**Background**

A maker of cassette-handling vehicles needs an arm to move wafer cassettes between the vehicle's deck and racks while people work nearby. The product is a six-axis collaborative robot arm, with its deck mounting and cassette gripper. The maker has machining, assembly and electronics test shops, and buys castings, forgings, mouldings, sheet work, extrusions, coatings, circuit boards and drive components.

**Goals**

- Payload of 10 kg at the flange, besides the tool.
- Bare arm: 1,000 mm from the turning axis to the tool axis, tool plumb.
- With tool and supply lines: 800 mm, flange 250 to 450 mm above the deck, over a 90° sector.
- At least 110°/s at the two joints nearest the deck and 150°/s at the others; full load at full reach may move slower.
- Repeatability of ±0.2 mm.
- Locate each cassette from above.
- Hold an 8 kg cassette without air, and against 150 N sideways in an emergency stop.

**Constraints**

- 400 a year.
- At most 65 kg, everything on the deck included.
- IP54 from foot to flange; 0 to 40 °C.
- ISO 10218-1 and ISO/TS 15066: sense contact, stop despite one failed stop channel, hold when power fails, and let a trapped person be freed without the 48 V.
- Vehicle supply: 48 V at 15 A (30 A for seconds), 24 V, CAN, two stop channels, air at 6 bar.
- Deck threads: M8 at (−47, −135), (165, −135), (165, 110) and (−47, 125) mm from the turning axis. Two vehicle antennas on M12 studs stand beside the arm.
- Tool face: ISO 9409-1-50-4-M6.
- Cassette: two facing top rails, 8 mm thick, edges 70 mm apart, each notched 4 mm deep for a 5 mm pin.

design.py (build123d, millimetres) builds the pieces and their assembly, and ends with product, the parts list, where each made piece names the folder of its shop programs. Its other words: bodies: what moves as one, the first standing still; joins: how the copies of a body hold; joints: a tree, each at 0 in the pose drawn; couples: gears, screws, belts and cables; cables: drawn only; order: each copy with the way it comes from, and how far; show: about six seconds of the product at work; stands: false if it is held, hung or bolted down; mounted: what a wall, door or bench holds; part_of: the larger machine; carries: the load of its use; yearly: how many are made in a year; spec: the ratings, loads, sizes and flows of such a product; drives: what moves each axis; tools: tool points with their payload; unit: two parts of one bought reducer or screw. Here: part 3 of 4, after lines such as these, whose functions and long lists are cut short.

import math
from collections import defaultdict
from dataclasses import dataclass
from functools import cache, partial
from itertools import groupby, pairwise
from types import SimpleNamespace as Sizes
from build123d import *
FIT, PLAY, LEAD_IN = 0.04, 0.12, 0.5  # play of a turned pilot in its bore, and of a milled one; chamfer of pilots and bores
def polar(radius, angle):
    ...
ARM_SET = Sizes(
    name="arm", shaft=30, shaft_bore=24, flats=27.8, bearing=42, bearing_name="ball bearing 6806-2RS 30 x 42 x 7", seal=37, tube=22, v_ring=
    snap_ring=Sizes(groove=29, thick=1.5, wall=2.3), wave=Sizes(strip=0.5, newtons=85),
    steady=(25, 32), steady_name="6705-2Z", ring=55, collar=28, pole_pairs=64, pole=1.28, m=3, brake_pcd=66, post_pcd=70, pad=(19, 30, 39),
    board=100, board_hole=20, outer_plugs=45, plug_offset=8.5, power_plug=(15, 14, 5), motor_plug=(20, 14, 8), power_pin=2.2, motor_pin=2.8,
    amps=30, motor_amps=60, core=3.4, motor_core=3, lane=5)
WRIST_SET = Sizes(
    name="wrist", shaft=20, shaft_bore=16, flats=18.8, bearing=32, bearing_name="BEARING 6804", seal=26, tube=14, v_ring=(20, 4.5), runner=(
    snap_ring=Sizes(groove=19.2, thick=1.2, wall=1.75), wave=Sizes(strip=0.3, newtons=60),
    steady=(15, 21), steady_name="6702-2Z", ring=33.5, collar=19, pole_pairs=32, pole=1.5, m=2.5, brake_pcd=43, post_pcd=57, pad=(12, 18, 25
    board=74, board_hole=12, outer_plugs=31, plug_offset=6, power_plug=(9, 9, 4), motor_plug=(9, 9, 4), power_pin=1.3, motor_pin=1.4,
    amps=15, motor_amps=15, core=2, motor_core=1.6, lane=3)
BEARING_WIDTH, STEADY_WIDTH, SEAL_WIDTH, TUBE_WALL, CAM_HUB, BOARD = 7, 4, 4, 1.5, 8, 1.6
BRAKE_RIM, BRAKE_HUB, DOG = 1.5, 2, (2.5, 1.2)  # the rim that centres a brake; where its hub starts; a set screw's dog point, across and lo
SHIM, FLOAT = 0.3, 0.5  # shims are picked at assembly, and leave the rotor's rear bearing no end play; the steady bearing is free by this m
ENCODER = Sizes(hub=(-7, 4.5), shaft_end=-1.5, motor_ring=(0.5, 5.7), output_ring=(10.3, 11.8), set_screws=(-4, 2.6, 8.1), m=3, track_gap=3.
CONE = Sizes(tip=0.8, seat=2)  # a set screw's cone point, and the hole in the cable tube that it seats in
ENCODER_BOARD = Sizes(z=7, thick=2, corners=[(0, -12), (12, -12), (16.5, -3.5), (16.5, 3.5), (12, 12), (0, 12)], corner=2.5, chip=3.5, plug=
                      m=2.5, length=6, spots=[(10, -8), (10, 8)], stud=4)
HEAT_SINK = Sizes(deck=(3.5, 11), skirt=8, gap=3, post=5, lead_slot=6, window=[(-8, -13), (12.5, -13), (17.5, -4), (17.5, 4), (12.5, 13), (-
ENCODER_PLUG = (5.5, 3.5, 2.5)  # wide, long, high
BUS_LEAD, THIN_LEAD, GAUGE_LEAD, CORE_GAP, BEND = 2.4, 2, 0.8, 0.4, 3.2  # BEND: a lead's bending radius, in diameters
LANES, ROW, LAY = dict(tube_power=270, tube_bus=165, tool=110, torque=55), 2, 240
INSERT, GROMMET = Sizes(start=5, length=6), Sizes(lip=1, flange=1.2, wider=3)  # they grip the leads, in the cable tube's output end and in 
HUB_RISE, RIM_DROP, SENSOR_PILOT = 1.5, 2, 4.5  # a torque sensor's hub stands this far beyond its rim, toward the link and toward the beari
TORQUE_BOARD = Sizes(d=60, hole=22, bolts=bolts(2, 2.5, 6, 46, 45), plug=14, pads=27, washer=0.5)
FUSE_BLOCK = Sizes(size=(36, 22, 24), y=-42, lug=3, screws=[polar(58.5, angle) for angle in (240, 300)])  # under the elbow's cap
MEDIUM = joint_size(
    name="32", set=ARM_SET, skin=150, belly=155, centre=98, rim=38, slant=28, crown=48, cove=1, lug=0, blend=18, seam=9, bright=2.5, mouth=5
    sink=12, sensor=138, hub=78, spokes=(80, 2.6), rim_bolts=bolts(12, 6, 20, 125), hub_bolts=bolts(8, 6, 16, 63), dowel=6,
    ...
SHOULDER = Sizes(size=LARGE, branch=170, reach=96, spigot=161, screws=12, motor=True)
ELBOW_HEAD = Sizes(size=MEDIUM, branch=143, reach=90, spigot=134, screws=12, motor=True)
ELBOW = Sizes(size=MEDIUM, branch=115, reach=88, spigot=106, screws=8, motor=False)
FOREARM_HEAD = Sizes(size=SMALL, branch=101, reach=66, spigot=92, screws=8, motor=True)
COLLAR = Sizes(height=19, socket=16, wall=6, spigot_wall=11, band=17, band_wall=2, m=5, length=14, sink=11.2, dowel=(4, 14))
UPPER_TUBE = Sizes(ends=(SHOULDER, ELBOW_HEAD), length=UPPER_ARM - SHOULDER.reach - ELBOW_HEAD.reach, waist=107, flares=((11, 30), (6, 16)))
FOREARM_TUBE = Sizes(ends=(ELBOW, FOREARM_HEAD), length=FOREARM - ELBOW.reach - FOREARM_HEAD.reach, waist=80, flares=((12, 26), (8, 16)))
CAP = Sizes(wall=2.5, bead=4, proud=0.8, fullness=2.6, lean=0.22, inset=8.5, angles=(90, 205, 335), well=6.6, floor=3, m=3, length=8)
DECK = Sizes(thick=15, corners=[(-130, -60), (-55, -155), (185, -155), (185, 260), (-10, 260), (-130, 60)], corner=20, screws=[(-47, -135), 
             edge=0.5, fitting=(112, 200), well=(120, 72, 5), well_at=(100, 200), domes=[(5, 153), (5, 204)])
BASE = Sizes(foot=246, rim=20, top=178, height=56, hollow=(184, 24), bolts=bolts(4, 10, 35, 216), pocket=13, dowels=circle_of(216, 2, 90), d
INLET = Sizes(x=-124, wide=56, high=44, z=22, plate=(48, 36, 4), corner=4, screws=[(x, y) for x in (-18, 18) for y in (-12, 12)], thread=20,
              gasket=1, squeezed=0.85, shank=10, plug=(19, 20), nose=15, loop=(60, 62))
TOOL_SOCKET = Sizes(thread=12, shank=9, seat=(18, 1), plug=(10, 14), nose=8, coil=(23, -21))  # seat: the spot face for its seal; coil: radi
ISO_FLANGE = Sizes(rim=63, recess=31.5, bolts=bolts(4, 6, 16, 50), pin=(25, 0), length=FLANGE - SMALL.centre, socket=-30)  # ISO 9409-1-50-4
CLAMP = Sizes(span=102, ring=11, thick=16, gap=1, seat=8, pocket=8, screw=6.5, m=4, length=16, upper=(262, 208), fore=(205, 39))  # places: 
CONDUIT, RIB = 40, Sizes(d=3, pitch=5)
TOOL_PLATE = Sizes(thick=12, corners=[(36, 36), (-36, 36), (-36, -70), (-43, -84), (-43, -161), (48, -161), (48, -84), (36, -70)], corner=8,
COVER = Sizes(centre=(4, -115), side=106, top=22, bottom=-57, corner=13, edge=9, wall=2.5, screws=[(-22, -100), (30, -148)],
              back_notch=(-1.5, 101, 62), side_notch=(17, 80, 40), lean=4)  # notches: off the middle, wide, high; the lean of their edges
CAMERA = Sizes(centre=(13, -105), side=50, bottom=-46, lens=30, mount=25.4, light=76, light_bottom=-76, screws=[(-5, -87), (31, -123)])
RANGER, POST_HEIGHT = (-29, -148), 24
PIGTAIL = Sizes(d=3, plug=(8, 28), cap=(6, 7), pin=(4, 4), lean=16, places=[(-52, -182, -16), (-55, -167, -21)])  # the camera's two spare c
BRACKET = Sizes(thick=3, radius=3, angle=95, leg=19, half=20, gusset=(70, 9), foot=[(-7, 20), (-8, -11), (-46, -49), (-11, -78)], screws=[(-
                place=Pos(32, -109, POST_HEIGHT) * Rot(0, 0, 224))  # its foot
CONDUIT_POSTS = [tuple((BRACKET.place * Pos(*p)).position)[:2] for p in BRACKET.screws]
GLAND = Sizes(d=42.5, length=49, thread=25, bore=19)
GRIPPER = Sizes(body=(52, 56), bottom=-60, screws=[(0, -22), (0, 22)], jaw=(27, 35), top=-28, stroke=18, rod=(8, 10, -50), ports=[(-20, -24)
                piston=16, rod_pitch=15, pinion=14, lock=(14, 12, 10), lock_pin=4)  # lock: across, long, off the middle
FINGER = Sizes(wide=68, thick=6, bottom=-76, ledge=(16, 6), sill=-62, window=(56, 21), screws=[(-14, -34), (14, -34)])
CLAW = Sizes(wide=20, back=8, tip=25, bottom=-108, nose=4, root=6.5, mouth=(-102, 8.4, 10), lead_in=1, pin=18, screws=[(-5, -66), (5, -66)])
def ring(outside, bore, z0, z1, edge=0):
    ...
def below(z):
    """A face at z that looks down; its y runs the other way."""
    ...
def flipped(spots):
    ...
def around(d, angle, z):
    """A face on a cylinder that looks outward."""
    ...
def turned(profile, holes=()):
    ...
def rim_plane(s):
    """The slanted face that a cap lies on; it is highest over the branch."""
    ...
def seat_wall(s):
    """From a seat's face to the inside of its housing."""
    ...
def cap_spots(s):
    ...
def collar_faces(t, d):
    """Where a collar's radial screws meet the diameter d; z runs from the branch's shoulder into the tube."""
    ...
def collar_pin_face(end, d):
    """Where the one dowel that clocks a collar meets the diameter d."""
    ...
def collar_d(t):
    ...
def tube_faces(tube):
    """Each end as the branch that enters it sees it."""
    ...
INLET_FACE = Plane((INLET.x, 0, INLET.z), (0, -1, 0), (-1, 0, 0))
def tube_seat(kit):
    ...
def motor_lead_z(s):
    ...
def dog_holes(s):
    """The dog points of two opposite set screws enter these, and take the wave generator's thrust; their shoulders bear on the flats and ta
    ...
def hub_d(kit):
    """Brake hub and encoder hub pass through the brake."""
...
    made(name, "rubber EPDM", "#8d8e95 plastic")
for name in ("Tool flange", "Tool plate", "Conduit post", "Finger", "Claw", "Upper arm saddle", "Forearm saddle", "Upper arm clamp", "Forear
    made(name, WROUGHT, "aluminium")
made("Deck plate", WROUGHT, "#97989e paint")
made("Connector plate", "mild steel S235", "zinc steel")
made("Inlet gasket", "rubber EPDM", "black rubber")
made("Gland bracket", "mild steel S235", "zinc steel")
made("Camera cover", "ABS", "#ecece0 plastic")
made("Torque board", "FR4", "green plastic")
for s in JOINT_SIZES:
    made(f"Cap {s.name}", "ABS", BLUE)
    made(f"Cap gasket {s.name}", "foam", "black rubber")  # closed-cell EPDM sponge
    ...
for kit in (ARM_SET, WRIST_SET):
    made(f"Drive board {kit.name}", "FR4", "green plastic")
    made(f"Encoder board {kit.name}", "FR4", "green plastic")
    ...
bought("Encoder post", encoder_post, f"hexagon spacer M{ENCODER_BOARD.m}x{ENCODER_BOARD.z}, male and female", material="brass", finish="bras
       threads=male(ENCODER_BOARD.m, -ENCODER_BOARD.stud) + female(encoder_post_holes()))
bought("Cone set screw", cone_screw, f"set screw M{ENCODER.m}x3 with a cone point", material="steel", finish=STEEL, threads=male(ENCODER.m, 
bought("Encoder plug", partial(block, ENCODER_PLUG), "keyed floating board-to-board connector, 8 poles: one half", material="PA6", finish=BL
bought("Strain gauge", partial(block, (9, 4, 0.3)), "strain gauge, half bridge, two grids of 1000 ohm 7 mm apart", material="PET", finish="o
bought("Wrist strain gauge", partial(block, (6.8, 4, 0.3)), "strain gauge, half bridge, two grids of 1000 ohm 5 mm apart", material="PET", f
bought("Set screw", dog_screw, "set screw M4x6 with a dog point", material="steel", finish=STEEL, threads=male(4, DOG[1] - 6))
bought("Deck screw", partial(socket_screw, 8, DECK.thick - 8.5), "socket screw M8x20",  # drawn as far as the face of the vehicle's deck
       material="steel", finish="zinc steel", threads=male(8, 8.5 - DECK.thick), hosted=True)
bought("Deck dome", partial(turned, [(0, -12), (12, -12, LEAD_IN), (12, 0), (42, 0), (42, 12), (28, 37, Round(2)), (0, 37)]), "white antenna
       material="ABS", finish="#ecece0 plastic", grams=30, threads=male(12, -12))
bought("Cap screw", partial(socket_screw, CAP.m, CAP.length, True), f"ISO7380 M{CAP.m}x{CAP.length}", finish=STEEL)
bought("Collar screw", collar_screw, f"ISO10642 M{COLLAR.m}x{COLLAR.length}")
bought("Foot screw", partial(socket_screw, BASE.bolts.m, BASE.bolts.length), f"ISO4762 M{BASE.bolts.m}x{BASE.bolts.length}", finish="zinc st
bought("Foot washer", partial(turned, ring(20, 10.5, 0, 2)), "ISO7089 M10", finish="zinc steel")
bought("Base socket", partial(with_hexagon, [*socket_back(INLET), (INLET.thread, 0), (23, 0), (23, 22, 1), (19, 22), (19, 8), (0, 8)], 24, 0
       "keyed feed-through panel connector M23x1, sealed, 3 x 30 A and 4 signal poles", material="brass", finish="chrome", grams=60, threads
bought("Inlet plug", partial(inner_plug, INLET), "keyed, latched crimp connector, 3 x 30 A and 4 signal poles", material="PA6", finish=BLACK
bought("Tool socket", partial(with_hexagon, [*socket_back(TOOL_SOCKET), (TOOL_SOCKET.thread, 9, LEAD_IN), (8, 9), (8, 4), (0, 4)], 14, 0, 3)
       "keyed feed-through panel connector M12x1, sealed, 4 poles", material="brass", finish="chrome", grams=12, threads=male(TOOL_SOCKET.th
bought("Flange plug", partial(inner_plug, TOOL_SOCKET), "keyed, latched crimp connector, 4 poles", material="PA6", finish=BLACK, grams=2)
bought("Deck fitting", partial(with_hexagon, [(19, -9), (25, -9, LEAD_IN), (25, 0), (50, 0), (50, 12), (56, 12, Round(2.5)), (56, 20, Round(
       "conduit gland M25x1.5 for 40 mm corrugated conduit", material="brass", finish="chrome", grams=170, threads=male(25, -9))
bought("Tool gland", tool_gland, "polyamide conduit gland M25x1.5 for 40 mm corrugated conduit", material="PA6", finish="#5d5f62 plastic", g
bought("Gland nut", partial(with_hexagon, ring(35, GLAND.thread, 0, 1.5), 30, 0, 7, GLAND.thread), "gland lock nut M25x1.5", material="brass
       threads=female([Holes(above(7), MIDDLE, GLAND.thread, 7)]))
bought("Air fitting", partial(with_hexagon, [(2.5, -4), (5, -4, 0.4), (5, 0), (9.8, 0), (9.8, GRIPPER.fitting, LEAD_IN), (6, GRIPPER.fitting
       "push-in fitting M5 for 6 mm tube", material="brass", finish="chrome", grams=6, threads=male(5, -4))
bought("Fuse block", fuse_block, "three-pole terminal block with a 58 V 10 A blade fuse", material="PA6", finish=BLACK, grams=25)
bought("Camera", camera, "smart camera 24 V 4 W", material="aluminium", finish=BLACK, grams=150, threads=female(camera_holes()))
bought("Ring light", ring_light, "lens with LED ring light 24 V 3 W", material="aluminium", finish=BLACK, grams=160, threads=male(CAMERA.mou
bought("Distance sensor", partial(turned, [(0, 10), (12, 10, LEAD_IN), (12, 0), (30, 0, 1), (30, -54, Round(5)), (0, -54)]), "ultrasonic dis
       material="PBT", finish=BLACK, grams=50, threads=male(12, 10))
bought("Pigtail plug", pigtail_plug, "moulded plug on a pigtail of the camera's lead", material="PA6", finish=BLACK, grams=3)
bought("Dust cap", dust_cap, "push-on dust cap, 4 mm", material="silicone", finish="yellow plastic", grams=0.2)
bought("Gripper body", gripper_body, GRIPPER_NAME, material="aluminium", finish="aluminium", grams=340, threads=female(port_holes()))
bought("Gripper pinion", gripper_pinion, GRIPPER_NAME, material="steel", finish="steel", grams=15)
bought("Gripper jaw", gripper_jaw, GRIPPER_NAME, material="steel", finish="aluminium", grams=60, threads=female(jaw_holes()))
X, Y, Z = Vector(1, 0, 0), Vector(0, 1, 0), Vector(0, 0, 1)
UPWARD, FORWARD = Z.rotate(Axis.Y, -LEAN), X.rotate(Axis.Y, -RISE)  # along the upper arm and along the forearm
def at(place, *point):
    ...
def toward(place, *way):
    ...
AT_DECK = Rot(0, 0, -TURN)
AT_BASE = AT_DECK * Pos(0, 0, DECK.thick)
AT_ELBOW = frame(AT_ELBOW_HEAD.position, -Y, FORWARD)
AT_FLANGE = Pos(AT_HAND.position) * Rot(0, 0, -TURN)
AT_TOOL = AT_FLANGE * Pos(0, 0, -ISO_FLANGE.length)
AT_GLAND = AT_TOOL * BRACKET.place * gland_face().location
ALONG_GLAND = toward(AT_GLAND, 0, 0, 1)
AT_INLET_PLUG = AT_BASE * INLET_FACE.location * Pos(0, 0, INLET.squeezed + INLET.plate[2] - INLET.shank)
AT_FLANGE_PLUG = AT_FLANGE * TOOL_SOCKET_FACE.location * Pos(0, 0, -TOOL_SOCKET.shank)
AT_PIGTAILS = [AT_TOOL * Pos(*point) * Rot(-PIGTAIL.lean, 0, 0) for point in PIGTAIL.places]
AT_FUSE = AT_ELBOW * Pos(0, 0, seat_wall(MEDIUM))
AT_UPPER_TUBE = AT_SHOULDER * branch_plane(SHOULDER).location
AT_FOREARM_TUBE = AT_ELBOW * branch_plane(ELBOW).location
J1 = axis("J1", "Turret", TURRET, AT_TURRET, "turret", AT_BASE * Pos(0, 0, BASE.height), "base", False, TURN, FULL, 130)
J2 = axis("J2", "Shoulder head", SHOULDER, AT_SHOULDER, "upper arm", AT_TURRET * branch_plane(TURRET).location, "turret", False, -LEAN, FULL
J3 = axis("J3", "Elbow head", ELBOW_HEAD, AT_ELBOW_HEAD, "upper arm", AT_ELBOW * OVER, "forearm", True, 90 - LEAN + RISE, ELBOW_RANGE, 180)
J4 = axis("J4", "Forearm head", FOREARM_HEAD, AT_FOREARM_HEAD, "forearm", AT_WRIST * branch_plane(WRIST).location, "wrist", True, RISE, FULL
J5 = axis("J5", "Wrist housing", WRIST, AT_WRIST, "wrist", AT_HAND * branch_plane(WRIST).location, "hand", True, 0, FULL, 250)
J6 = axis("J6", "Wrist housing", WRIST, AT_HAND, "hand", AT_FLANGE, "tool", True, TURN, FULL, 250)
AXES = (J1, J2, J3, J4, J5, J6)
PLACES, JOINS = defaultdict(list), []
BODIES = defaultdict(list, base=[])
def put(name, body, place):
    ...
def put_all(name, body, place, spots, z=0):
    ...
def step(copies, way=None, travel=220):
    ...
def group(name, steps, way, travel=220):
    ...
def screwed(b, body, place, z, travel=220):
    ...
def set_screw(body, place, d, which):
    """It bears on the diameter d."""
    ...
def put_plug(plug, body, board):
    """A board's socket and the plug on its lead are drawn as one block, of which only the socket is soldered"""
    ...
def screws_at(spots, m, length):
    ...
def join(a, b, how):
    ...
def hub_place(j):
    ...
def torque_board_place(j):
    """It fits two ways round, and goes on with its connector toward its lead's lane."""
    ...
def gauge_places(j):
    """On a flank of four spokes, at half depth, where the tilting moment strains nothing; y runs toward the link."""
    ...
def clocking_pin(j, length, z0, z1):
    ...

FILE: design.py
def build_motor(j):
    """Case, stator, rotor, adapter flange, wave generator, brake, encoder hub and the motor's ring."""
    s, kit, p, up, back = j.size, j.size.set, j.place, toward(j.place, 0, 0, 1), j.place * Pos(0, 0, j.size.z_back)
    case, j.stator, adapter = (put(f"{name} {s.name}", j.body, p) for name in ("Motor case", "Stator", "Adapter flange"))
    shaft, j.magnets, j.cam = (put(f"{name} {s.name}", j.rotor, p) for name in ("Rotor shaft", "Rotor", "Wave generator"))
    front, rear = ([put(f"Ball bearing {side} {kit.name}", body, p * Pos(0, 0, z)) for side, body in (("inner", j.rotor), ("outer", j.body))] for z in (s.z_front, s.z_located))
    j.steady = [put(f"Steady bearing {side} {kit.name}", body, back * Pos(0, 0, ENCODER.hub[1] - STEADY_WIDTH)) for side, body in (("inner", j.driven), ("outer", j.rotor))]
    seal, peg = put(f"Shaft seal {kit.name}", j.body, p * Pos(0, 0, s.z_seal)), clocking_pin(j, s.pins[2], s.z_adapter, s.z_bulkhead)
    brake, brake_hub = (put(f"Brake {name} {s.name}", body, p * Pos(0, 0, s.z_brake)) for name, body in (("body", j.body), ("hub", j.rotor)))
    hub, magnet = (put(f"{name} {kit.name}", j.rotor, back) for name in ("Encoder hub", "Motor encoder ring"))
    spring, outer_shim, inner_shim, clip = (put(f"{name} {kit.name}", body, p * Pos(0, 0, z)) for name, body, z in (
        ("Wave spring", j.body, s.z_spring), ("Outer shim", j.body, s.z_located - SHIM), ("Inner shim", j.rotor, s.z_brake), ("Snap ring", j.rotor, s.z_brake + SHIM)))
    runner, dogs = put(f"Running washer {kit.name}", j.rotor, p * Pos(0, 0, s.z_cam - 1)), []
    for hole in dog_holes(s):
        place = p * hole.face.offset(6 - DOG[1]).location
        dogs += step(put("Set screw", j.rotor, place), toward(place, 0, 0, 1), 80)
    # Bearings and seal are drawn at their nominal sizes: the journals are ground to k5, the rear bore, J7, takes its ring with a light push, and the front ring slides in H6
    # A rotor on an aluminium hub (J1, J2) is bonded with epoxy that cures at 80 C, so that the warm hub does not pull the bond off the steel shaft
    for a, b, how in ((j.stator, case, "glue"), (j.magnets, shaft, "glue"), (runner, j.cam, "glue"), (front[0], shaft, "press"), (rear[0], shaft, "press"), (clip, shaft, "snap"),
                      (rear[1], case, "press"), (j.steady[1], hub, "press"), (seal, adapter, "press"), (peg, adapter, "press")):
        join(a, b, how)
    return (step(case) + step(j.stator, -up) + group(j.name + " rotor set", step(shaft) + step(j.magnets, up) + step(front, -up), -up)
            + group(j.name + " adapter", step(adapter) + step(peg, up, 30) + step(seal, up) + step(spring, up, 20), -up)
            + step(outer_shim, up, 40) + step(rear, up, 40) + step(inner_shim, up, 40) + step(clip, up, 40) + step(j.cam, -up) + dogs + step(runner, -up, 20)
            + step(brake_hub, up) + group(j.name + " encoder hub", step(hub) + step(j.steady, up, 20), up) + set_screw(j.rotor, back, kit.flats, 0)
            + step(brake, up) + screwed(s.brake.bolts, j.body, back, 0) + step(magnet, up) + set_screw(j.rotor, back, hub_d(kit), 1))


def encoder_plug_place(j, half):
    return j.place * encoder_board_place(j.size) * Pos(ENCODER_BOARD.plug, 0, ENCODER_BOARD.thick + half * ENCODER_PLUG[2])


def build_encoder(j):
    """The encoder board and the output's ring. They stay on the drive for good, and so does their calibration."""
    s, kit, e, up = j.size, j.size.set, ENCODER_BOARD, toward(j.place, 0, 0, 1)
    place, back = j.place * encoder_board_place(s), j.place * Pos(0, 0, s.z_back)
    reader, plug = put(f"Encoder board {kit.name}", j.body, place), put("Encoder plug", j.body, encoder_plug_place(j, 0))
    seated = around(tube_seat(kit) - FIT, 0, ENCODER.set_screws[2]).offset(3 - (CONE.seat - CONE.tip) / 2)
    join(plug, reader, "solder")
    return (step(put_all("Encoder post", j.body, place, e.spots, -e.z), up, 30) + group(j.name + " encoder board", step(reader) + step(plug, up, 20), up, 30)
            + screwed(e, j.body, place, e.thick, 30) + step(put(f"Output encoder ring {kit.name}", j.driven, back), up, 30)
            + step(put("Cone set screw", j.driven, back * seated.location), toward(back, 1, 0, 0), 60))


def build_drive(j):
    """One drive as it is built, run in and calibrated on the bench. Its leads are laid through the cable tube, plugs and all, before the insert goes in."""
    s, kit, p, up = j.size, j.size.set, j.place, toward(j.place, 0, 0, 1)
    outer, case, spline = (put(f"{name} {s.name}", j.body, p) for name in ("Output bearing outer", "Gear case", "Circular spline"))
    inner, j.cup, sensor = (put(f"{name} {s.name}", j.driven, j.seat) for name in ("Output bearing inner", "Flexspline", "Torque sensor"))
    half, peg = s.groove[1] / 2, clocking_pin(j, s.pins[1], s.z_race, s.z_spline)
    o_rings = [put(f"O ring {s.name}", j.body, p * Pos(0, 0, z)) for z in (s.z_race - half, s.z_spline + half, s.z_adapter - half)]
    tube, face_ring = put(f"Cable tube {s.name}", j.driven, p), put(f"Output O ring {s.name}", j.driven, p * Pos(0, 0, half))
    board, plug = put("Torque board", j.driven, torque_board_place(j)), put_plug(TORQUE_PLUG, j.driven, torque_board_place(j))
    gauges = [put("Strain gauge" if kit is ARM_SET else "Wrist strain gauge", j.driven, place) for place in gauge_places(j)]
    seal, insert = put(f"V ring {kit.name}", j.driven, j.seat * Pos(0, 0, s.z_cam - 1)), put(f"Cable insert {kit.name}", j.driven, p * Pos(0, 0, s.z_hub + INSERT.start))
    washers = put_all(bought("Board washer", partial(turned, ring(6, 2.7, 0, TORQUE_BOARD.washer)), "NYLON M2.5"), j.driven, hub_place(j), TORQUE_BOARD.bolts.spots)
    # The V-ring is drawn as it sits, stretched onto the tube
    for a, b, how in ((tube, sensor, "glue"), (peg, case, "press"), (seal, tube, "press"), (insert, tube, "press"), (plug, board, "solder"), *((gauge, sensor, "glue") for gauge in gauges)):
        join(a, b, how)
    return (step([outer, inner]) + step(j.cup, up) + screwed(s.cup_bolts, j.driven, j.seat, s.roller + s.boss[1])
            + group(j.name + " sensor", step(sensor) + step(gauges, -up, 20) + step(face_ring, up, 20) + step(tube, up), -up)
            + screwed(s.hub_bolts, j.driven, hub_place(j), -s.hub_bolts.m - 0.5, 40) + step(seal, up) + step(o_rings[0], up)
            + group(j.name + " gear case", step(case) + step(peg, up, 50), up) + group(j.name + " spline", step(spline) + step(o_rings[1], -up, 20) + step(o_rings[2], up, 20), up)
            + group(j.name + " motor", build_motor(j), up) + screwed(screws_at(s.closing, s.gear_bolts.m, s.closing_length), j.body, p, s.z_bulkhead) + step(washers, -up, 20)
            + group(j.name + " torque board", step(board) + step(plug, -up, 20), -up, 30) + screwed(TORQUE_BOARD.bolts, j.driven, torque_board_place(j), BOARD, 30)
            + build_encoder(j) + step(insert, -up, 30))


def build_cap(s, body, place):
    rim = place * rim_plane(s).location
    out = toward(rim, 0, 0, 1)
    return step(put(f"Cap gasket {s.name}", body, rim), out, 80) + step(put(f"Cap {s.name}", body, rim), out, 80) + step(put_all("Cap screw", body, rim, cap_spots(s), CAP.floor), out, 60)


def mount_drive(j):
    """The drive is bolted to the link that it turns. The bright ring is bonded first, with its dot set from the dowel by a gauge."""
    s, up = j.size, toward(j.place, 0, 0, 1)
    peg = put(dowel(s.dowel, 16 if s.dowel == 6 else 10), j.driven, j.seat * Pos(0, -s.rim_bolts.pcd / 2, -s.sink - 1.5 * s.dowel + 1))
    trim = put(f"Trim ring {s.name}", j.driven, j.place * Rot(0, 0, sum(j.range) / 2))
    join(peg, j.link, "press")
    join(trim, j.link, "glue")
    return step(peg, up, 40) + step(trim, up, 20) + group(j.name + " drive", build_drive(j), up, 60) + screwed(s.rim_bolts, j.driven, j.seat, -RIM_DROP)


def build_housing(j):
    down = toward(j.place, 0, 0, -1)
    j.housing, seam, seal = (put(name, j.body, j.place) for name in (j.piece, f"Seam ring {j.size.name}", f"Seam seal {j.size.name}"))
    join(seam, j.housing, "glue")
    join(seal, j.housing, "glue")
    return step(j.housing) + step(seam, down, 30) + step(seal, down, 30)


def close_joint(j):
    """Through the cap's opening: the screws that hold the housing on its drive, then heat sink, drive board and the leads' grommet."""
    s, kit, p, up = j.size, j.size.set, j.place, toward(j.place, 0, 0, 1)
    on_board, sockets = p * Pos(0, 0, s.z_board), board_plugs(s)
    sink, pad = put(f"Heat sink {s.name}", j.body, p), put(f"Gap pad {kit.name}", j.body, p * Rot(0, 0, s.leads) * Pos(kit.pad[2], 0, s.z_deck))
    board, grommet = (put(f"{name} {kit.name}", j.body, on_board) for name in ("Drive board", "Board grommet"))
    if j is J6:
        sockets["tube_bus"].piece, sockets["tube_bus"].label = "Bus terminator", BUS_KIND.label + ", ended by 120 ohm"
    plugs, under = [put_plug(plug, j.body, on_board) for plug in sockets.values()], put("Encoder plug", j.body, encoder_plug_place(j, 1))
    for a, b, how in ((pad, sink, "glue"), (grommet, board, "press"), *((plug, board, "solder") for plug in (under, *plugs))):
        join(a, b, how)
    return (screwed(screws_at(s.fixing, s.gear_bolts.m, s.gear_bolts.length), j.body, p, s.z_bulkhead + s.bulkhead)
            + step(sink, up, 80) + screwed(s.sink_bolts, j.body, p, s.z_deck - kit.m - 0.5, 80)
            + step([pad, *put_all(f"Board post {kit.name}", j.body, on_board, s.posts.spots, -HEAT_SINK.post)], up, 80)
            + group(j.name + " board", step(board) + step(plugs, up, 20) + step(under, -up, 20), up, 80) + screwed(s.posts, j.body, on_board, BOARD, 80) + step(grommet, up, 80))


def build_joint(j, link=None):
    """The housing, or the whole link that it is part of, slides over the mounted drive."""
    return mount_drive(j) + group(j.name + " housing", link or build_housing(j), toward(j.place, 0, 0, 1)) + close_joint(j)


def build_collar(t, piece, band, tube, body, end):
    """The spigot is bonded into the tube with epoxy, in a jig that presses it home and holds the link's two axes parallel.
    A dowel clocks it, radial screws back the bond, and a band covers them."""
    d, length = COLLAR.dowel
    place = collar_pin_face(end, collar_d(t) - 1).location
    peg = put(dowel(d, length), body, place * Pos(0, 0, -length))
    steps = step(peg, toward(place, 0, 0, 1), 20)
    for face in collar_faces(t, collar_d(t) - 0.6):
        steps += step(put("Collar screw", body, end * face.location), toward(end * face.location, 0, 0, 1), 20)
    band = put(band, body, end)
    for a, b, how in ((tube, piece, "glue"), (peg, piece, "press"), (band, tube, "press")):
        join(a, b, how)
    # The band is a closed ring: it waits on the tube's waist while the collar is screwed, and is then stretched over it
    return steps + [{"put": [band], "in_place": "opened"}]


def clamp_place(tube_place, t, where):
    along, angle = where
    return tube_place * Pos(0, 0, along - t.reach - CLAMP.thick / 2) * Rot(0, 0, angle)


AT_UPPER_CLAMP, AT_FORE_CLAMP = clamp_place(AT_UPPER_TUBE, SHOULDER, CLAMP.upper), clamp_place(AT_FOREARM_TUBE, ELBOW, CLAMP.fore)


def build_clamp(name, d, tube, body, place):
    web = put(name + " saddle", body, place)
    steps = step(web, toward(place, 1, 0, 0), 70)
    join(web, tube, "clamp")
    for piece, bore, where in ((name + " clamp", d, place * Rot(0, 0, 180)), ("Conduit clamp", CONDUIT, place * Pos(CLAMP.span - CLAMP.gap, 0))):
        half = put(piece, body, where)
        steps += step(half, toward(where, 1, 0, 0), 70) + screwed(screws_at(clamp_spots(bore), CLAMP.m, CLAMP.length), body, where * clamp_face(CLAMP.seat, 1).location, 0, 60)
        if bore == d:
            join(half, tube, "clamp")
    return steps

def build_base():
    deck, J1.link = put("Deck plate", "base", AT_DECK), put("Base", "base", AT_BASE)
    pegs = put_all(dowel(BASE.dowel, 18), "base", AT_BASE, BASE.dowels, -9)
    for peg in pegs:
        join(peg, deck, "press")
    return (step(deck) + step(pegs, Z, 30) + step(put_all("Deck screw", "base", AT_BASE, DECK.screws, -8.5), Z, 40) + step(put_all("Deck dome", "base", AT_BASE, DECK.domes), Z, 30)
            + step(put("Deck fitting", "base", AT_BASE * Pos(*DECK.fitting, -DECK.well[2])), Z, 30) + step(J1.link, Z, 30)
            + step(put_all("Foot washer", "base", AT_BASE, BASE.bolts.spots, BASE.rim), Z, 60) + step(put_all("Foot screw", "base", AT_BASE, BASE.bolts.spots, BASE.rim + 2), Z, 90))


def build_inlet():
    """J1's leads are pushed out through the bore as its drive is lowered. Outside, they are plugged onto the socket's back, and their spare length goes back into the base."""
    face = AT_BASE * INLET_FACE.location
    plate, out = face * Pos(0, 0, INLET.squeezed), toward(face, 0, 0, 1)
    socket, plug = put("Base socket", "base", plate * Pos(0, 0, INLET.plate[2])), put("Inlet plug", "base", AT_INLET_PLUG)
    join(plug, socket, "snap")
    return (step(put("Inlet gasket", "base", face), out, 30) + group("inlet", step(put("Connector plate", "base", plate)) + step(socket, out, 30) + step(plug, -out, 30), out, 50)
            + screwed(screws_at(INLET.screws, 3, 10), "base", plate, INLET.plate[2], 30))


def build_forearm():
    """From the flange inward to the elbow's drive. J6's lead is plugged onto the tool socket's back through the flange's mouth, while the drive lies beside it."""
    J6.link, face = put("Tool flange", "tool", AT_FLANGE), AT_FLANGE * TOOL_SOCKET_FACE.location
    socket, plug, out = put("Tool socket", "tool", face), put("Flange plug", "tool", AT_FLANGE_PLUG), toward(face, 0, 0, 1)
    join(plug, socket, "snap")
    steps = step(J6.link) + step(socket, out, 30) + [{"put": [plug], "path": [xyz(-20 * out), xyz(50 * Z)]}] + build_joint(J6)
    J5.link = J6.housing
    steps += build_joint(J5)
    J4.link = J5.housing
    tube, J3.link = put("Forearm tube", "forearm", AT_FOREARM_TUBE), put("Elbow", "forearm", AT_ELBOW)
    near, far = (AT_FOREARM_TUBE * end for end in tube_faces(FOREARM_TUBE))
    link = (build_housing(J4) + step(tube, -FORWARD, 40) + build_collar(FOREARM_HEAD, J4.housing, "Wrist band", tube, "forearm", far)
            + step(J3.link, -FORWARD, 40) + build_collar(ELBOW, J3.link, "Elbow band", tube, "forearm", near))
    return (steps + build_joint(J4, link) + mount_drive(J3) + step(put("Fuse block", "forearm", AT_FUSE), -Y)
            + screwed(screws_at(FUSE_BLOCK.screws, 4, 10), "forearm", AT_FUSE, FUSE_BLOCK.lug) + build_clamp("Forearm", FOREARM_TUBE.waist, tube, "forearm", AT_FORE_CLAMP))


def build_arm():
    """The caps go on last, when every lead is plugged."""
    steps = build_base() + build_joint(J1) + build_inlet()
    J2.link = J1.housing
    tube = put("Upper arm tube", "upper arm", AT_UPPER_TUBE)
    near, far = (AT_UPPER_TUBE * end for end in tube_faces(UPPER_TUBE))
    link = (build_housing(J2) + step(tube, UPWARD, 40) + build_collar(SHOULDER, J2.housing, "Shoulder band", tube, "upper arm", near)
            + group("J3 housing", build_housing(J3), UPWARD, 40) + build_collar(ELBOW_HEAD, J3.housing, "Upper arm band", tube, "upper arm", far))
    steps += build_joint(J2, link) + group("outer arm", build_forearm(), -Y) + close_joint(J3) + build_cap(MEDIUM, "forearm", AT_ELBOW)
    for j in AXES:
        steps += build_cap(j.size, j.body, j.place)
    return steps + build_clamp("Upper arm", UPPER_TUBE.waist, tube, "upper arm", AT_UPPER_CLAMP)


JAWS = (("front jaw", AT_TOOL), ("rear jaw", AT_TOOL * Rot(0, 0, 180)))


def build_tool():
    p, under = AT_TOOL, AT_TOOL * below(-TOOL_PLATE.thick).location
    peg = put(dowel(6, 16), "tool", p * Pos(*ISO_FLANGE.pin, -9))
    plate, bracket = put("Tool plate", "tool", p), p * BRACKET.place
    join(peg, plate, "press")
    bench = (step(plate) + step(peg, Z, 30) + step(put("Camera", "tool", p), -Z, 40) + screwed(screws_at(CAMERA.screws, 4, 20), "tool", p, 0, 40)
             + step(put("Ring light", "tool", p * Pos(*CAMERA.centre, CAMERA.bottom)), -Z, 40) + step(put("Distance sensor", "tool", p * Pos(*RANGER, -TOOL_PLATE.thick)), -Z, 80)
             + step(put_all("Conduit post", "tool", p, CONDUIT_POSTS), Z, 40) + screwed(screws_at(flipped(CONDUIT_POSTS), 5, 20), "tool", under, 0, 90)
             + group("gland", step(put("Gland bracket", "tool", bracket)) + step(put("Tool gland", "tool", AT_GLAND), -ALONG_GLAND, 30)
                     + step(put("Gland nut", "tool", AT_GLAND * Pos(0, 0, BRACKET.thick)), ALONG_GLAND, 30), Z, 40)
             + screwed(screws_at(BRACKET.screws, 5, 10), "tool", bracket, BRACKET.thick, 60))
    steps = (group("camera head", bench, -Z, 100) + screwed(ISO_FLANGE.bolts, "tool", under, -6.5, 90)
             + group("gripper", step([put("Gripper body", "tool", p), put("Gripper pinion", "pinion", p), *(put("Gripper jaw", body, place) for body, place in JAWS)])
                     + step(put_all("Air fitting", "tool", p * PORT_FACE.location, GRIPPER.ports), toward(p, 0, -1, 0), 20), -Z, 90)
             + screwed(screws_at(GRIPPER.screws, 5, 50), "tool", p * below(GRIPPER.bottom).location, -5.5, 90))
    for body, place in JAWS:
        face = place * FINGER_FACE.location
        claw, stud = put("Claw", body, place * Pos(0, CLAW.wide / 2) * Rot(90, 0, 0)), put(dowel(5, 30), body, place * Pos(CLAW.pin, 0, CLAW.bottom))
        join(stud, claw, "press")
        out = toward(face, 0, 0, 1)
        finger = step(claw) + step(stud, -Z, 40) + step(put("Finger", body, face), out, 20) + screwed(screws_at(CLAW.screws, 4, 16), body, face, FINGER.thick, 30)
        steps += group(body + " finger", finger, out, 40) + screwed(screws_at(FINGER.screws, 4, 12), body, face, FINGER.thick, 30)
    steps += step(put("Camera cover", "tool", p), toward(p, 0, -1, 0), 120) + screwed(screws_at(COVER.screws, 4, 10), "tool", p, COVER.wall, 35)
    for place in AT_PIGTAILS:
        plug, lid, down = put("Pigtail plug", "tool", place), put("Dust cap", "tool", place * Pos(0, 0, -PIGTAIL.plug[1])), toward(place, 0, 0, -1)
        join(lid, plug, "press")
        steps += step(plug, down, 30) + step(lid, down, 20)
    return steps


ORDER = build_arm() + build_tool()

# ---------------------------------------------------------------- cables

CABLES = []


def lead(d, finish, corners):
    """A cable along (body, point) corners, each rounded to its bending radius; it runs straight through one that has a direction."""
    ways = [(b[1] - a[1]).normalized() for a, b in zip(corners, corners[1:])]
    marks = [(*corners[0], ways[0])]
    for (body, point, *given), before, after in zip(corners[1:-1], ways, ways[1:]):
        leg = max(BEND * d * math.tan(math.radians(before.get_angle(after)) / 2), 1)
        marks += [(body, point, way if way.dot(after) > 0 else -way) for way in given] or [(body, point - before * leg, before), (body, point + after * leg, after)]
    marks.append((*corners[-1], ways[-1]))
    kept = [m for m, following in zip(marks, marks[1:]) if (following[1] - m[1]).dot(m[2]) > 0.2] + marks[-1:]
    CABLES.append({"d": d, "finish": finish, "through": [[body, xyz(point), xyz(way)] for body, point, way in kept]})


def mouth(j, plug, aside=0, ahead=0):
    """A point before a drive board's connector, in the housing's coordinates."""
    return at(Pos(0, 0, j.size.z_board) * board_plugs(j.size)[plug].mouth, aside, ahead)


def arch(j, plug, side):
    """From a connector over to its lane, above the grommet; in the housing's coordinates."""
    s, (d, *_) = j.size, tube_leads(j.size.set)[plug]
    lane, radius, aside = Vector(lane_spot(s.set, plug, side)), BEND * d, side * (d + CORE_GAP)
    start = mouth(j, plug, aside)
    if board_plugs(s)[plug].entry == "top":
        return [start, start + Z * radius, lane + Z * (start.Z + radius)]
    leg = radius * math.tan(math.radians(SUPPLY_ARCH.slope / 2))
    run, rise = polar(2 * leg, SUPPLY_ARCH.slope)
    return [start, mouth(j, plug, aside, leg), mouth(j, plug, aside, leg + run) + Z * rise, lane + Z * (start.Z + rise)]


def through_tube(j, plug, side=0):
    """From a connector to the cable tube's far end. Between grommet and insert the leads wind forth and back, which stores at least four times the length that the joint's twist takes up."""
    s, lane = j.size, Vector(lane_spot(j.size.set, plug, side))
    top = s.z_board - GROMMET.lip
    free = top - (s.z_hub + INSERT.start + INSERT.length)
    corners = [(j.body, at(j.place, point)) for point in arch(j, plug, side)]
    for phase in range(0, 361, 40):
        cos, sin = polar(1, phase)
        point = lane.rotate(Axis.Z, LAY * (1 - cos) / 2)
        way = (Z.cross(point) * math.radians(LAY) * math.pi * sin - Z * free).normalized()
        corners.append((j.body if phase < 180 else j.driven, at(j.place, point + Z * (top - free * phase / 360)), toward(j.place, way)))
    return [*corners, (j.driven, at(j.place, lane + Z * s.z_hub))]


def beyond(j, corners, distance):
    return [*corners[:-1], (j.driven, corners[-1][1] - toward(j.place, 0, 0, distance))]


def down_to_branch(j, plug, side):
    """From a connector that faces the branch to the lane beside the motor."""
    s = j.size
    start = mouth(j, plug, side * (s.set.core + CORE_GAP))
    return [(j.body, at(j.place, start)), (j.body, at(j.place, start.X, branch_lane(s), start.Z + 2.5))]


def branch_lane(s):
    return max(s.gear / 2 + 2.5, s.set.outer_plugs + 3 * s.set.core + 5)


def into_branch(j, plug, side):
    corners = down_to_branch(j, plug, side)
    return [*corners, (j.body, corners[-1][1] - toward(j.place, 0, 0, mouth(j, plug).Z - j.size.centre - 12))]


def to_inlet(plug, side):
    """A loop in the base's hollow lets the inlet plug come 90 mm out of its bore."""
    aside, low = side * (ARM_SET.core + CORE_GAP), 0 if plug == "tube_power" else -5
    down, contact = through_tube(J1, plug, side), at(AT_INLET_PLUG, aside, low, -INLET.plug[1])
    lane, (near, far), z = down[-1][1], INLET.loop, contact.Z - 4
    turn = at(AT_INLET_PLUG, aside, low, aside - INLET.plug[1] - near)
    return [*down[:-1], *(("base", point) for point in (Vector(lane.X, lane.Y, z), Vector(lane.X, -far - aside, z), Vector(turn.X, -far - aside, z), turn, contact))]


def to_tool_socket():
    """A spare turn in the flange's hollow lets J6's drive lie beside the flange while it is plugged."""
    (radius, z), down = TOOL_SOCKET.coil, through_tube(J6, "tool")
    lane = at(AT_FLANGE.inverse(), down[-1][1])
    coil = [(lane.X, lane.Y, z), *((*polar(radius + 4, angle), z) for angle in range(180, 481, 60)), (-radius, 0, ISO_FLANGE.socket), (-radius, -radius, ISO_FLANGE.socket), (0, -radius, ISO_FLANGE.socket)]
    return [*down[:-1], *(("tool", at(AT_FLANGE, *point)) for point in coil), ("tool", at(AT_FLANGE_PLUG, 0, 0, -TOOL_SOCKET.plug[1]))]


for kind, side, finish in (("power", 1, "red rubber"), ("power", 0, "black rubber"), ("power", -1, "blue rubber"), ("bus", 0, "violet rubber")):
    tube, branch = "tube_" + kind, "branch_" + kind
    thick, thin = (tube_leads(kit)[tube][0] for kit in (ARM_SET, WRIST_SET))
    lead(thick, finish, to_inlet(tube, side))
    for housing_side, tube_side, d in ((J1, J2, thick), (J5, J4, thin), (J6, J5, thin)):
        gap = housing_side.tee.reach + tube_side.size.z_hub - branch_lane(housing_side.size)
        lead(d, finish, down_to_branch(housing_side, branch, side) + beyond(tube_side, through_tube(tube_side, tube, side), gap)[::-1])
    lead(thick, finish, into_branch(J2, branch, side) + into_branch(J3, branch, side)[::-1])
    if kind == "power":
        inward, outward = ([("forearm", at(AT_FUSE, 10 * side, FUSE_BLOCK.y + y, z)) for z in (FUSE_BLOCK.size[2], high)] for y, high in ((5, 45), (-5, 68)))
        lead(thick, finish, beyond(J3, through_tube(J3, tube, side), seat_wall(MEDIUM) + 45 + MEDIUM.z_hub) + inward[::-1])
        lead(thin, finish, outward + [("forearm", at(AT_FOREARM_TUBE, 3 * side, 0, 0))] + into_branch(J4, branch, side)[::-1])
    else:
        lead(thick, finish, beyond(J3, through_tube(J3, tube), MEDIUM.centre + MEDIUM.z_hub) + into_branch(J4, branch, side)[::-1])
for spot in DECK.domes:
    lead(3, "black rubber", [("base", at(AT_BASE, *spot, z)) for z in (-12, -DECK.thick)])  # the antennas' leads go on into the vehicle
lead(BUS_LEAD, "green rubber", to_tool_socket())

for j in AXES:
    s, kit = j.size, j.size.set
    phases = [("motor", kit.motor_core, side * (kit.motor_core + CORE_GAP), s.stator - 4, motor_lead_z(s), "orange rubber") for side in (1, 0, -1)]
    for plug, d, aside, end, z, finish in (*phases, ("brake", THIN_LEAD, 0, s.brake.d, s.z_brake + s.brake.length / 2, "black rubber")):
        clear = max(3.5 * d, 9, s.heat_sink[0] / 2 + d + 0.5 - kit.outer_plugs)
        start, turn, last = (mouth(j, plug, aside, ahead) for ahead in (0, clear, end / 2 - kit.outer_plugs))
        lead(d, finish, [(j.body, at(j.place, *point)) for point in (start, turn, (turn.X, turn.Y, z), (last.X, last.Y, z))])
    plug = (torque_board_place(j) * TORQUE_PLUG.mouth).position
    lead(THIN_LEAD, "grey rubber", [*beyond(j, through_tube(j, "torque"), TORQUE_BOARD.washer + TORQUE_PLUG.mouth.position.Z), (j.driven, plug)])
    for gauge in gauge_places(j):
        pad, face = TORQUE_BOARD.pads - (s.spokes[0] + s.way) / 4, (s.sink - RIM_DROP) / 2 + HUB_RISE + TORQUE_BOARD.washer + BOARD
        points = ((0, 0, 0.7), (0, face + 3.5, 0.7), (pad, face + 3.5, -s.spokes[1] / 2), (pad, face, -s.spokes[1] / 2))
        lead(GAUGE_LEAD, "white rubber", [(j.driven, at(gauge, *point)) for point in points])


def directed(marks):
    """(body, point, direction) of each mark; one that has no direction takes it from its neighbours."""
    points = [Vector(m[1]) for m in marks]
    return [(m[0], points[k], (Vector(m[2]) if len(m) > 2 else points[k + 1] - points[k - 1]).normalized()) for k, m in enumerate(marks)]


def hose(d, finish, marks):
    CABLES.append({"d": d, "finish": finish, "through": [[body, xyz(point), xyz(way)] for body, point, way in directed(marks)]})


def in_clamp(body, place):
    return [(body, at(place, CLAMP.span - CLAMP.gap / 2, 0, z), toward(place, 0, 0, 1)) for z in (0, CLAMP.thick)]


CONDUIT_WAY = directed([
    ("base", at(AT_BASE, *DECK.fitting, -1), Z), ("base", at(AT_BASE, *DECK.fitting, 18), Z), ("base", (188, 222, 122)), ("base", (228, 290, 118)), ("base", (246, 324, 64)),
    ("base", (205, 290, 23)), ("base", (90, 276, 22)), ("base", (-60, 296, 24)), ("turret", (-170, 290, 85)), ("upper arm", (-170, 205, 235)),
    *in_clamp("upper arm", AT_UPPER_CLAMP), ("upper arm", (-255, 112, 555)), ("forearm", (-290, 50, 661)), ("forearm", (-214, -19, 733)), ("forearm", (-101, -44, 743)),
    *in_clamp("forearm", AT_FORE_CLAMP), ("forearm", (229, -60, 771)), ("wrist", (380, -66, 783)), ("wrist", (475, -40, 750)), ("wrist", (545, -2, 690)),
    ("wrist", (588, 52, 618)), ("tool", (572, 104, 572)), *(("tool", at(AT_GLAND, 0, 0, z - GLAND.length), ALONG_GLAND) for z in (0, 22))])


def half_spans(marks):
    """The curve from each mark to the next, in two halves; each goes with the body of its own mark."""
    for (near, a, start), (far, b, end) in pairwise(marks):
        curve = Edge.make_bezier(a, a + start * abs(b - a) / 3, b - end * abs(b - a) / 3, b)
        yield from ((near, curve.trim(0, 0.5)), (far, curve.trim(0.5, 1)))


def corrugation(spans):
    """Four marks a turn of a rib that winds round the conduit."""
    onward = X
    for body, curve in spans:
        count = round(4 * curve.length / RIB.pitch)
        for k in range(count):
            centre, way = curve @ (k / count), curve % (k / count)
            onward = way.cross(onward).normalized()
            yield body, centre + onward.cross(way) * (CONDUIT - RIB.d) / 2, onward + way * RIB.pitch / (math.pi * CONDUIT)


SPANS = list(half_spans(CONDUIT_WAY))
hose(CONDUIT - RIB.d, CONDUIT_GREY, [CONDUIT_WAY[0], *((body, curve @ t, curve % t) for body, curve in SPANS for t in (0.3, 0.7)), CONDUIT_WAY[-1]])
for _, stretch in groupby(SPANS, key=lambda span: span[0]):
    hose(RIB.d, CONDUIT_GREY, list(corrugation(stretch)))  # the rings are drawn as one helix on each link


def cable_tie(body, centre, way, bundle, tail, turn=0):
    """Round a bundle of that diameter; its tail hangs down, unless the tie is turned."""
    loop, radius = Plane(centre, Z.cross(way), way).location * Rot(0, 0, turn), bundle / 2 + 0.6
    hose(2, "white plastic", [*((body, at(loop, *polar(radius, a), a / 170), toward(loop, *polar(1, a + 90))) for a in range(180, 541, 60)),
                              (body, at(loop, -radius, -tail[0], 540 / 170 + tail[1]), toward(loop, 0, -tail[0], 2 * tail[1]))])


# Cable ties round the conduit: the half span that each sits on, how far along it, its tail's reach outward and along the conduit, and its turn.
for k, part, tail, turn in ((2, 0.9, (4, 0), 0), (6, 0, (4, 0), 0), (43, 1, (45, 35), 0), (47, 0.1, (50, 0), 0), (47, 0.35, (55, 0), 0), (47, 0.55, (28, 95), 170), (47, 0.7, (16, 0), 0)):
    body, curve = SPANS[k]
    cable_tie(body, curve @ part, curve % part, CONDUIT, tail, turn)


def air_ends(port):
    x, z = GRIPPER.ports[port]
    return [(x, -98, z), (x, -GRIPPER.body[1] / 2 - 5, z)]


# These five run on through the conduit and the deck fitting to the vehicle's valve and supply; they are drawn from the tool's gland on
# Two air tubes for the gripper, and the leads of camera, light and distance sensor: offset in the gland, place in the cover's notch, end.
for d, finish, (across, high), (y, z), ends in (
        (6, "yellow rubber", (-3.2, 4), (-106, GRIPPER.ports[0][1]), air_ends(0)),
        (6, "#e8cfae rubber", (3.2, 4), (-106, GRIPPER.ports[1][1]), air_ends(1)),
        (6, "#0d3a34 rubber", (-4.5, -2.2), (-118, -26), [(CAMERA.centre[0] - CAMERA.side / 2, -118, -26)]),
        (4, "#1c2f7a rubber", (0, -5.8), (-116, -52), [(CAMERA.centre[0] - CAMERA.light / 2 + 1, -113, -52)]),
        (5, "black rubber", (4.5, -1.7), (-130, -44), [(RANGER[0] - 6, RANGER[1] + 14, -44)])):
    corners = [(-28 - across, -178 + across, 38 + high), (-78, -168 + across, z + 4), (-78, y, z), *ends]
    lead(d, finish, [("tool", at(AT_GLAND, high, across, along)) for along in (-26, 26)] + [("tool", at(AT_TOOL, *point)) for point in corners])

# A tie gathers them behind the gland, and a dark strap where they turn down; the camera's two pigtails leave its lead under the strap.
cable_tie("tool", at(AT_GLAND, 0, 0, 14), ALONG_GLAND, GLAND.bore - 2, (36, 4), -35)
STRAP = Sizes(d=5, radius=11, place=AT_TOOL * Plane((-35, -176, 28), z_dir=(-3, 0, -4)).location)
hose(STRAP.d, "#3b3c40 plastic", [("tool", at(STRAP.place, *polar(STRAP.radius, a), STRAP.d * a / 360), toward(STRAP.place, *polar(1, a + 90))) for a in range(-240, 241, 30)])
for place in AT_PIGTAILS:
    hose(PIGTAIL.d, "black rubber", [("tool", STRAP.place.position, toward(STRAP.place, 0, 0, 1)), ("tool", place.position, toward(place, 0, 0, -1))])


@cache
def shape_of(name):
    return SHAPES[name]()


def copies(name):
    return [place * shape_of(name) for place in PLACES[name]]


if __name__ == "__main__":
    assembly = Compound(children=[
        *copies("Base"),  # Base
        *copies("Turret"),  # Turret
        *copies("Shoulder head"),  # Shoulder head
        *copies("Upper arm tube"),  # Upper arm tube
        *copies("Elbow head"),  # Elbow head
        *copies("Elbow"),  # Elbow
        *copies("Forearm tube"),  # Forearm tube
        *copies("Forearm head"),  # Forearm head
        *copies("Wrist housing"),  # Wrist housing
        *copies("Shoulder band"),  # Shoulder band
        *copies("Upper arm band"),  # Upper arm band
        *copies("Elbow band"),  # Elbow band
        *copies("Wrist band"),  # Wrist band
        *copies("Tool flange"),  # Tool flange
        *copies("Tool plate"),  # Tool plate
        *copies("Conduit post"),  # Conduit post
        *copies("Finger"),  # Finger
        *copies("Claw"),  # Claw
        *copies("Upper arm saddle"),  # Upper arm saddle
        *copies("Forearm saddle"),  # Forearm saddle
        *copies("Upper arm clamp"),  # Upper arm clamp
        *copies("Forearm clamp"),  # Forearm clamp
        *copies("Conduit clamp"),  # Conduit clamp
        *copies("Deck plate"),  # Deck plate
        *copies("Connector plate"),  # Connector plate
        *copies("Inlet gasket"),  # Inlet gasket
        *copies("Gland bracket"),  # Gland bracket
        *copies("Camera cover"),  # Camera cover
        *copies("Torque board"),  # Torque board
        *copies("Cap 40"),  # Cap 40
        *copies("Cap gasket 40"),  # Cap gasket 40
        *copies("Seam ring 40"),  # Seam ring 40
        *copies("Torque sensor 40"),  # Torque sensor 40
        *copies("Rotor shaft 40"),  # Rotor shaft 40
        *copies("Cable tube 40"),  # Cable tube 40
        *copies("Trim ring 40"),  # Trim ring 40
        *copies("Gear case 40"),  # Gear case 40
        *copies("Adapter flange 40"),  # Adapter flange 40
        *copies("Motor case 40"),  # Motor case 40
        *copies("Heat sink 40"),  # Heat sink 40
        *copies("Circular spline 40"),  # Circular spline 40
        *copies("Flexspline 40"),  # Flexspline 40
        *copies("Wave generator 40"),  # Wave generator 40
        *copies("Output bearing outer 40"),  # Output bearing outer 40
        *copies("Output bearing inner 40"),  # Output bearing inner 40
        *copies("Stator 40"),  # Stator 40
        *copies("Rotor 40"),  # Rotor 40
        *copies("Brake body 40"),  # Brake body 40
        *copies("Brake hub 40"),  # Brake hub 40
        *copies("O ring 40"),  # O ring 40
        *copies("Output O ring 40"),  # Output O ring 40
        *copies("Seam seal 40"),  # Seam seal 40
        *copies("Cap 32"),  # Cap 32
        *copies("Cap gasket 32"),  # Cap gasket 32
        *copies("Seam ring 32"),  # Seam ring 32
        *copies("Torque sensor 32"),  # Torque sensor 32
        *copies("Rotor shaft 32"),  # Rotor shaft 32
        *copies("Cable tube 32"),  # Cable tube 32
        *copies("Trim ring 32"),  # Trim ring 32
        *copies("Gear case 32"),  # Gear case 32
        *copies("Adapter flange 32"),  # Adapter flange 32
        *copies("Motor case 32"),  # Motor case 32
        *copies("Heat sink 32"),  # Heat sink 32
        *copies("Circular spline 32"),  # Circular spline 32
        *copies("Flexspline 32"),  # Flexspline 32
        *copies("Wave generator 32"),  # Wave generator 32
        *copies("Output bearing outer 32"),  # Output bearing outer 32
        *copies("Output bearing inner 32"),  # Output bearing inner 32
        *copies("Stator 32"),  # Stator 32
        *copies("Rotor 32"),  # Rotor 32
        *copies("Brake body 32"),  # Brake body 32
        *copies("Brake hub 32"),  # Brake hub 32
        *copies("O ring 32"),  # O ring 32
        *copies("Output O ring 32"),  # Output O ring 32
        *copies("Seam seal 32"),  # Seam seal 32
        *copies("Cap 20"),  # Cap 20
        *copies("Cap gasket 20"),  # Cap gasket 20
        *copies("Seam ring 20"),  # Seam ring 20
        *copies("Torque sensor 20"),  # Torque sensor 20
        *copies("Rotor shaft 20"),  # Rotor shaft 20
        *copies("Cable tube 20"),  # Cable tube 20
        *copies("Trim ring 20"),  # Trim ring 20
        *copies("Gear case 20"),  # Gear case 20
        *copies("Adapter flange 20"),  # Adapter flange 20
        *copies("Motor case 20"),  # Motor case 20
        *copies("Heat sink 20"),  # Heat sink 20
        *copies("Circular spline 20"),  # Circular spline 20
        *copies("Flexspline 20"),  # Flexspline 20
        *copies("Wave generator 20"),  # Wave generator 20
        *copies("Output bearing outer 20"),  # Output bearing outer 20
        *copies("Output bearing inner 20"),  # Output bearing inner 20
        *copies("Stator 20"),  # Stator 20
        *copies("Rotor 20"),  # Rotor 20
        *copies("Brake body 20"),  # Brake body 20
        *copies("Brake hub 20"),  # Brake hub 20
        *copies("O ring 20"),  # O ring 20
        *copies("Output O ring 20"),  # Output O ring 20
        *copies("Seam seal 20"),  # Seam seal 20
        *copies("Drive board arm"),  # Drive board arm
        *copies("Encoder board arm"),  # Encoder board arm
        *copies("Encoder hub arm"),  # Encoder hub arm
        *copies("Steady bearing inner arm"),  # Steady bearing inner arm
        *copies("Steady bearing outer arm"),  # Steady bearing outer arm
        *copies("Ball bearing inner arm"),  # Ball bearing inner arm
        *copies("Ball bearing outer arm"),  # Ball bearing outer arm
        *copies("Wave spring arm"),  # Wave spring arm
        *copies("Snap ring arm"),  # Snap ring arm
        *copies("Inner shim arm"),  # Inner shim arm
        *copies("Outer shim arm"),  # Outer shim arm
        *copies("Shaft seal arm"),  # Shaft seal arm
        *copies("V ring arm"),  # V ring arm
        *copies("Running washer arm"),  # Running washer arm
        *copies("Cable insert arm"),  # Cable insert arm
        *copies("Board grommet arm"),  # Board grommet arm
        *copies("Motor encoder ring arm"),  # Motor encoder ring arm
        *copies("Output encoder ring arm"),  # Output encoder ring arm
        *copies("Board post arm"),  # Board post arm
        *copies("Gap pad arm"),  # Gap pad arm
        *copies("Drive board wrist"),  # Drive board wrist
        *copies("Encoder board wrist"),  # Encoder board wrist
        *copies("Encoder hub wrist"),  # Encoder hub wrist
        *copies("Steady bearing inner wrist"),  # Steady bearing inner wrist
        *copies("Steady bearing outer wrist"),  # Steady bearing outer wrist
        *copies("Ball bearing inner wrist"),  # Ball bearing inner wrist
        *copies("Ball bearing outer wrist"),  # Ball bearing outer wrist
        *copies("Wave spring wrist"),  # Wave spring wrist
        *copies("Snap ring wrist"),  # Snap ring wrist
        *copies("Inner shim wrist"),  # Inner shim wrist
        *copies("Outer shim wrist"),  # Outer shim wrist
        *copies("Shaft seal wrist"),  # Shaft seal wrist
        *copies("V ring wrist"),  # V ring wrist
        *copies("Running washer wrist"),  # Running washer wrist
        *copies("Cable insert wrist"),  # Cable insert wrist
        *copies("Board grommet wrist"),  # Board grommet wrist
        *copies("Motor encoder ring wrist"),  # Motor encoder ring wrist
        *copies("Output encoder ring wrist"),  # Output encoder ring wrist
        *copies("Board post wrist"),  # Board post wrist
        *copies("Gap pad wrist"),  # Gap pad wrist
        *copies("Encoder post"),  # Encoder post
        *copies("Cone set screw"),  # Cone set screw
        *copies("Encoder plug"),  # Encoder plug
        *copies("Strain gauge"),  # Strain gauge
        *copies("Wrist strain gauge"),  # Wrist strain gauge
        *copies("Set screw"),  # Set screw
        *copies("Deck screw"),  # Deck screw
        *copies("Deck dome"),  # Deck dome
        *copies("Cap screw"),  # Cap screw
        *copies("Collar screw"),  # Collar screw
        *copies("Foot screw"),  # Foot screw
        *copies("Foot washer"),  # Foot washer
        *copies("Base socket"),  # Base socket
        *copies("Inlet plug"),  # Inlet plug
        *copies("Tool socket"),  # Tool socket
        *copies("Flange plug"),  # Flange plug
        *copies("Deck fitting"),  # Deck fitting
        *copies("Tool gland"),  # Tool gland
        *copies("Gland nut"),  # Gland nut
        *copies("Air fitting"),  # Air fitting
        *copies("Fuse block"),  # Fuse block
        *copies("Camera"),  # Camera
        *copies("Ring light"),  # Ring light
        *copies("Distance sensor"),  # Distance sensor
        *copies("Pigtail plug"),  # Pigtail plug
        *copies("Dust cap"),  # Dust cap
        *copies("Gripper body"),  # Gripper body
        *copies("Gripper pinion"),  # Gripper pinion
        *copies("Gripper jaw"),  # Gripper jaw
        *copies("Dowel 8x18"),  # Dowel 8x18
        *copies("Dowel 6x16"),  # Dowel 6x16
        *copies("Dowel 4x40"),  # Dowel 4x40
        *copies("Signal plug"),  # Signal plug
        *copies("Board washer"),  # Board washer
        *copies("Screw M10x20"),  # Screw M10x20
        *copies("Screw M6x16"),  # Screw M6x16
        *copies("Dowel 4x24"),  # Dowel 4x24
        *copies("Encoder set screw"),  # Encoder set screw
        *copies("Screw M3x25"),  # Screw M3x25

        *copies("Screw M6x70"),  # Screw M6x70
        *copies("Screw M2.5x6"),  # Screw M2.5x6
        *copies("Screw M6x20"),  # Screw M6x20
        *copies("Power plug arm"),  # Power plug arm
        *copies("Upright bus plug"),  # Upright bus plug
        *copies("Upright signal plug"),  # Upright signal plug
        *copies("Bus plug"),  # Bus plug
        *copies("Motor plug arm"),  # Motor plug arm
        *copies("Brake plug"),  # Brake plug
        *copies("Screw M6x80"),  # Screw M6x80
        *copies("Screw M3x12"),  # Screw M3x12
        *copies("Screw M3x10"),  # Screw M3x10
        *copies("Dowel 4x14"),  # Dowel 4x14
        *copies("Dowel 4x10"),  # Dowel 4x10
        *copies("Dowel 3x30"),  # Dowel 3x30
        *copies("Screw M5x10"),  # Screw M5x10
        *copies("Screw M4x12"),  # Screw M4x12
        *copies("Dowel 3x20"),  # Dowel 3x20
        *copies("Screw M2.5x20"),  # Screw M2.5x20
        *copies("Upright power plug wrist"),  # Upright power plug wrist
        *copies("Bus terminator"),  # Bus terminator
        *copies("Upright tool plug"),  # Upright tool plug
        *copies("Power plug wrist"),  # Power plug wrist
        *copies("Motor plug wrist"),  # Motor plug wrist
        *copies("Screw M3x55"),  # Screw M3x55
        *copies("Screw M2.5x12"),  # Screw M2.5x12
        *copies("Screw M8x16"),  # Screw M8x16
        *copies("Screw M3x20"),  # Screw M3x20
        *copies("Screw M5x70"),  # Screw M5x70
        *copies("Screw M4x10"),  # Screw M4x10
        *copies("Screw M4x16"),  # Screw M4x16
        *copies("Screw M5x80"),  # Screw M5x80
        *copies("Screw M4x20"),  # Screw M4x20
        *copies("Screw M5x20"),  # Screw M5x20
        *copies("Screw M5x50"),  # Screw M5x50
        *copies("Dowel 5x30"),  # Dowel 5x30
    ])


def hinge(j):
    on, moves = (j.body, j.driven) if j.outward else (j.driven, j.body)
    where = {"type": "hinge", "at": xyz(j.place.position), "axis": xyz(toward(j.place, 0, 0, -1 if j.outward else 1))}
    return [{"name": j.name, "on": on, "moves": moves, "range": j.range, **where}, {"name": j.rotor, "on": j.body, "moves": j.rotor, **where}]


product = {
    "name": "Six-axis collaborative robot arm",
    "yearly": 400,  # an estimate
    # Screws are class 12.9 and go in with thread locker. The castings are treated to T6 before they are machined.
    "pieces": PIECES,
    "bodies": dict(BODIES),
    "joins": JOINS,
    # The ranges are those of the bare arm. With this conduit and tool the controller's soft limits keep the arm to the racks' side, from here:
    # J1 -15 to 90, J2 -20 to 60, J3 -30 to 60, J4 -45 to 45, J5 -30 to 30 and J6 -45 to 45 degrees.
    # Within them J5 goes below 0 only with J6 at -20 or less, where the camera clears the forearm, and wrist and tool keep 25 mm from deck plate, base and turret.
    "joints": [joint for j in AXES for joint in hinge(j)]
    + [{"name": body, "type": "slide", "on": "tool", "moves": body, "at": xyz(at(place, 0, 0, GRIPPER.rod[2])), "axis": xyz(toward(place, 1, 0, 0)), "range": [0, GRIPPER.stroke]} for body, place in JAWS]
    + [{"name": "pinion", "type": "hinge", "on": "tool", "moves": "pinion", "at": xyz(at(AT_TOOL, 0, 0, GRIPPER.rod[2])), "axis": xyz(-Z)}],
    "couples": [{"follows": j.rotor, "drive": j.name, "ratio": -j.size.ratio if j.outward else j.size.ratio, "between": [j.cam, j.cup], "unit": True} for j in AXES]
    + [{"follows": "pinion", "drive": "front jaw", "ratio": 360 / (math.pi * GRIPPER.pinion), "between": ["Gripper pinion-1", "Gripper jaw-1"], "unit": True},
       {"follows": "rear jaw", "drive": "pinion", "ratio": math.pi * GRIPPER.pinion / 360, "between": ["Gripper jaw-2", "Gripper pinion-1"], "unit": True}],
    # Rated torque: the motor's, times the ratio, at 80% efficiency, up to its rated 1900 rpm; above that the power stays level. Peak torque: the gear's limit.
    "drives": [{"joint": j.name, "by": [j.stator, j.magnets], "rated": round(0.8 * j.size.torque * j.size.ratio), "peak": j.size.peak, "speed": j.speed, "brake": True} for j in AXES]
    # Both pistons work the coupled jaws: 241 N at 6 bar, less friction. J1's emergency stop throws an 8 kg cassette against one jaw with 150 N, which its end lock holds without air.
    + [{"joint": "front jaw", "by": ["Gripper body-1", "Gripper jaw-1"], "rated": 160, "peak": 220, "speed": 100}],
    "tools": [{"on": "Tool flange-1", "at": xyz(AT_TOOL.position), "payload_kg": 10}],
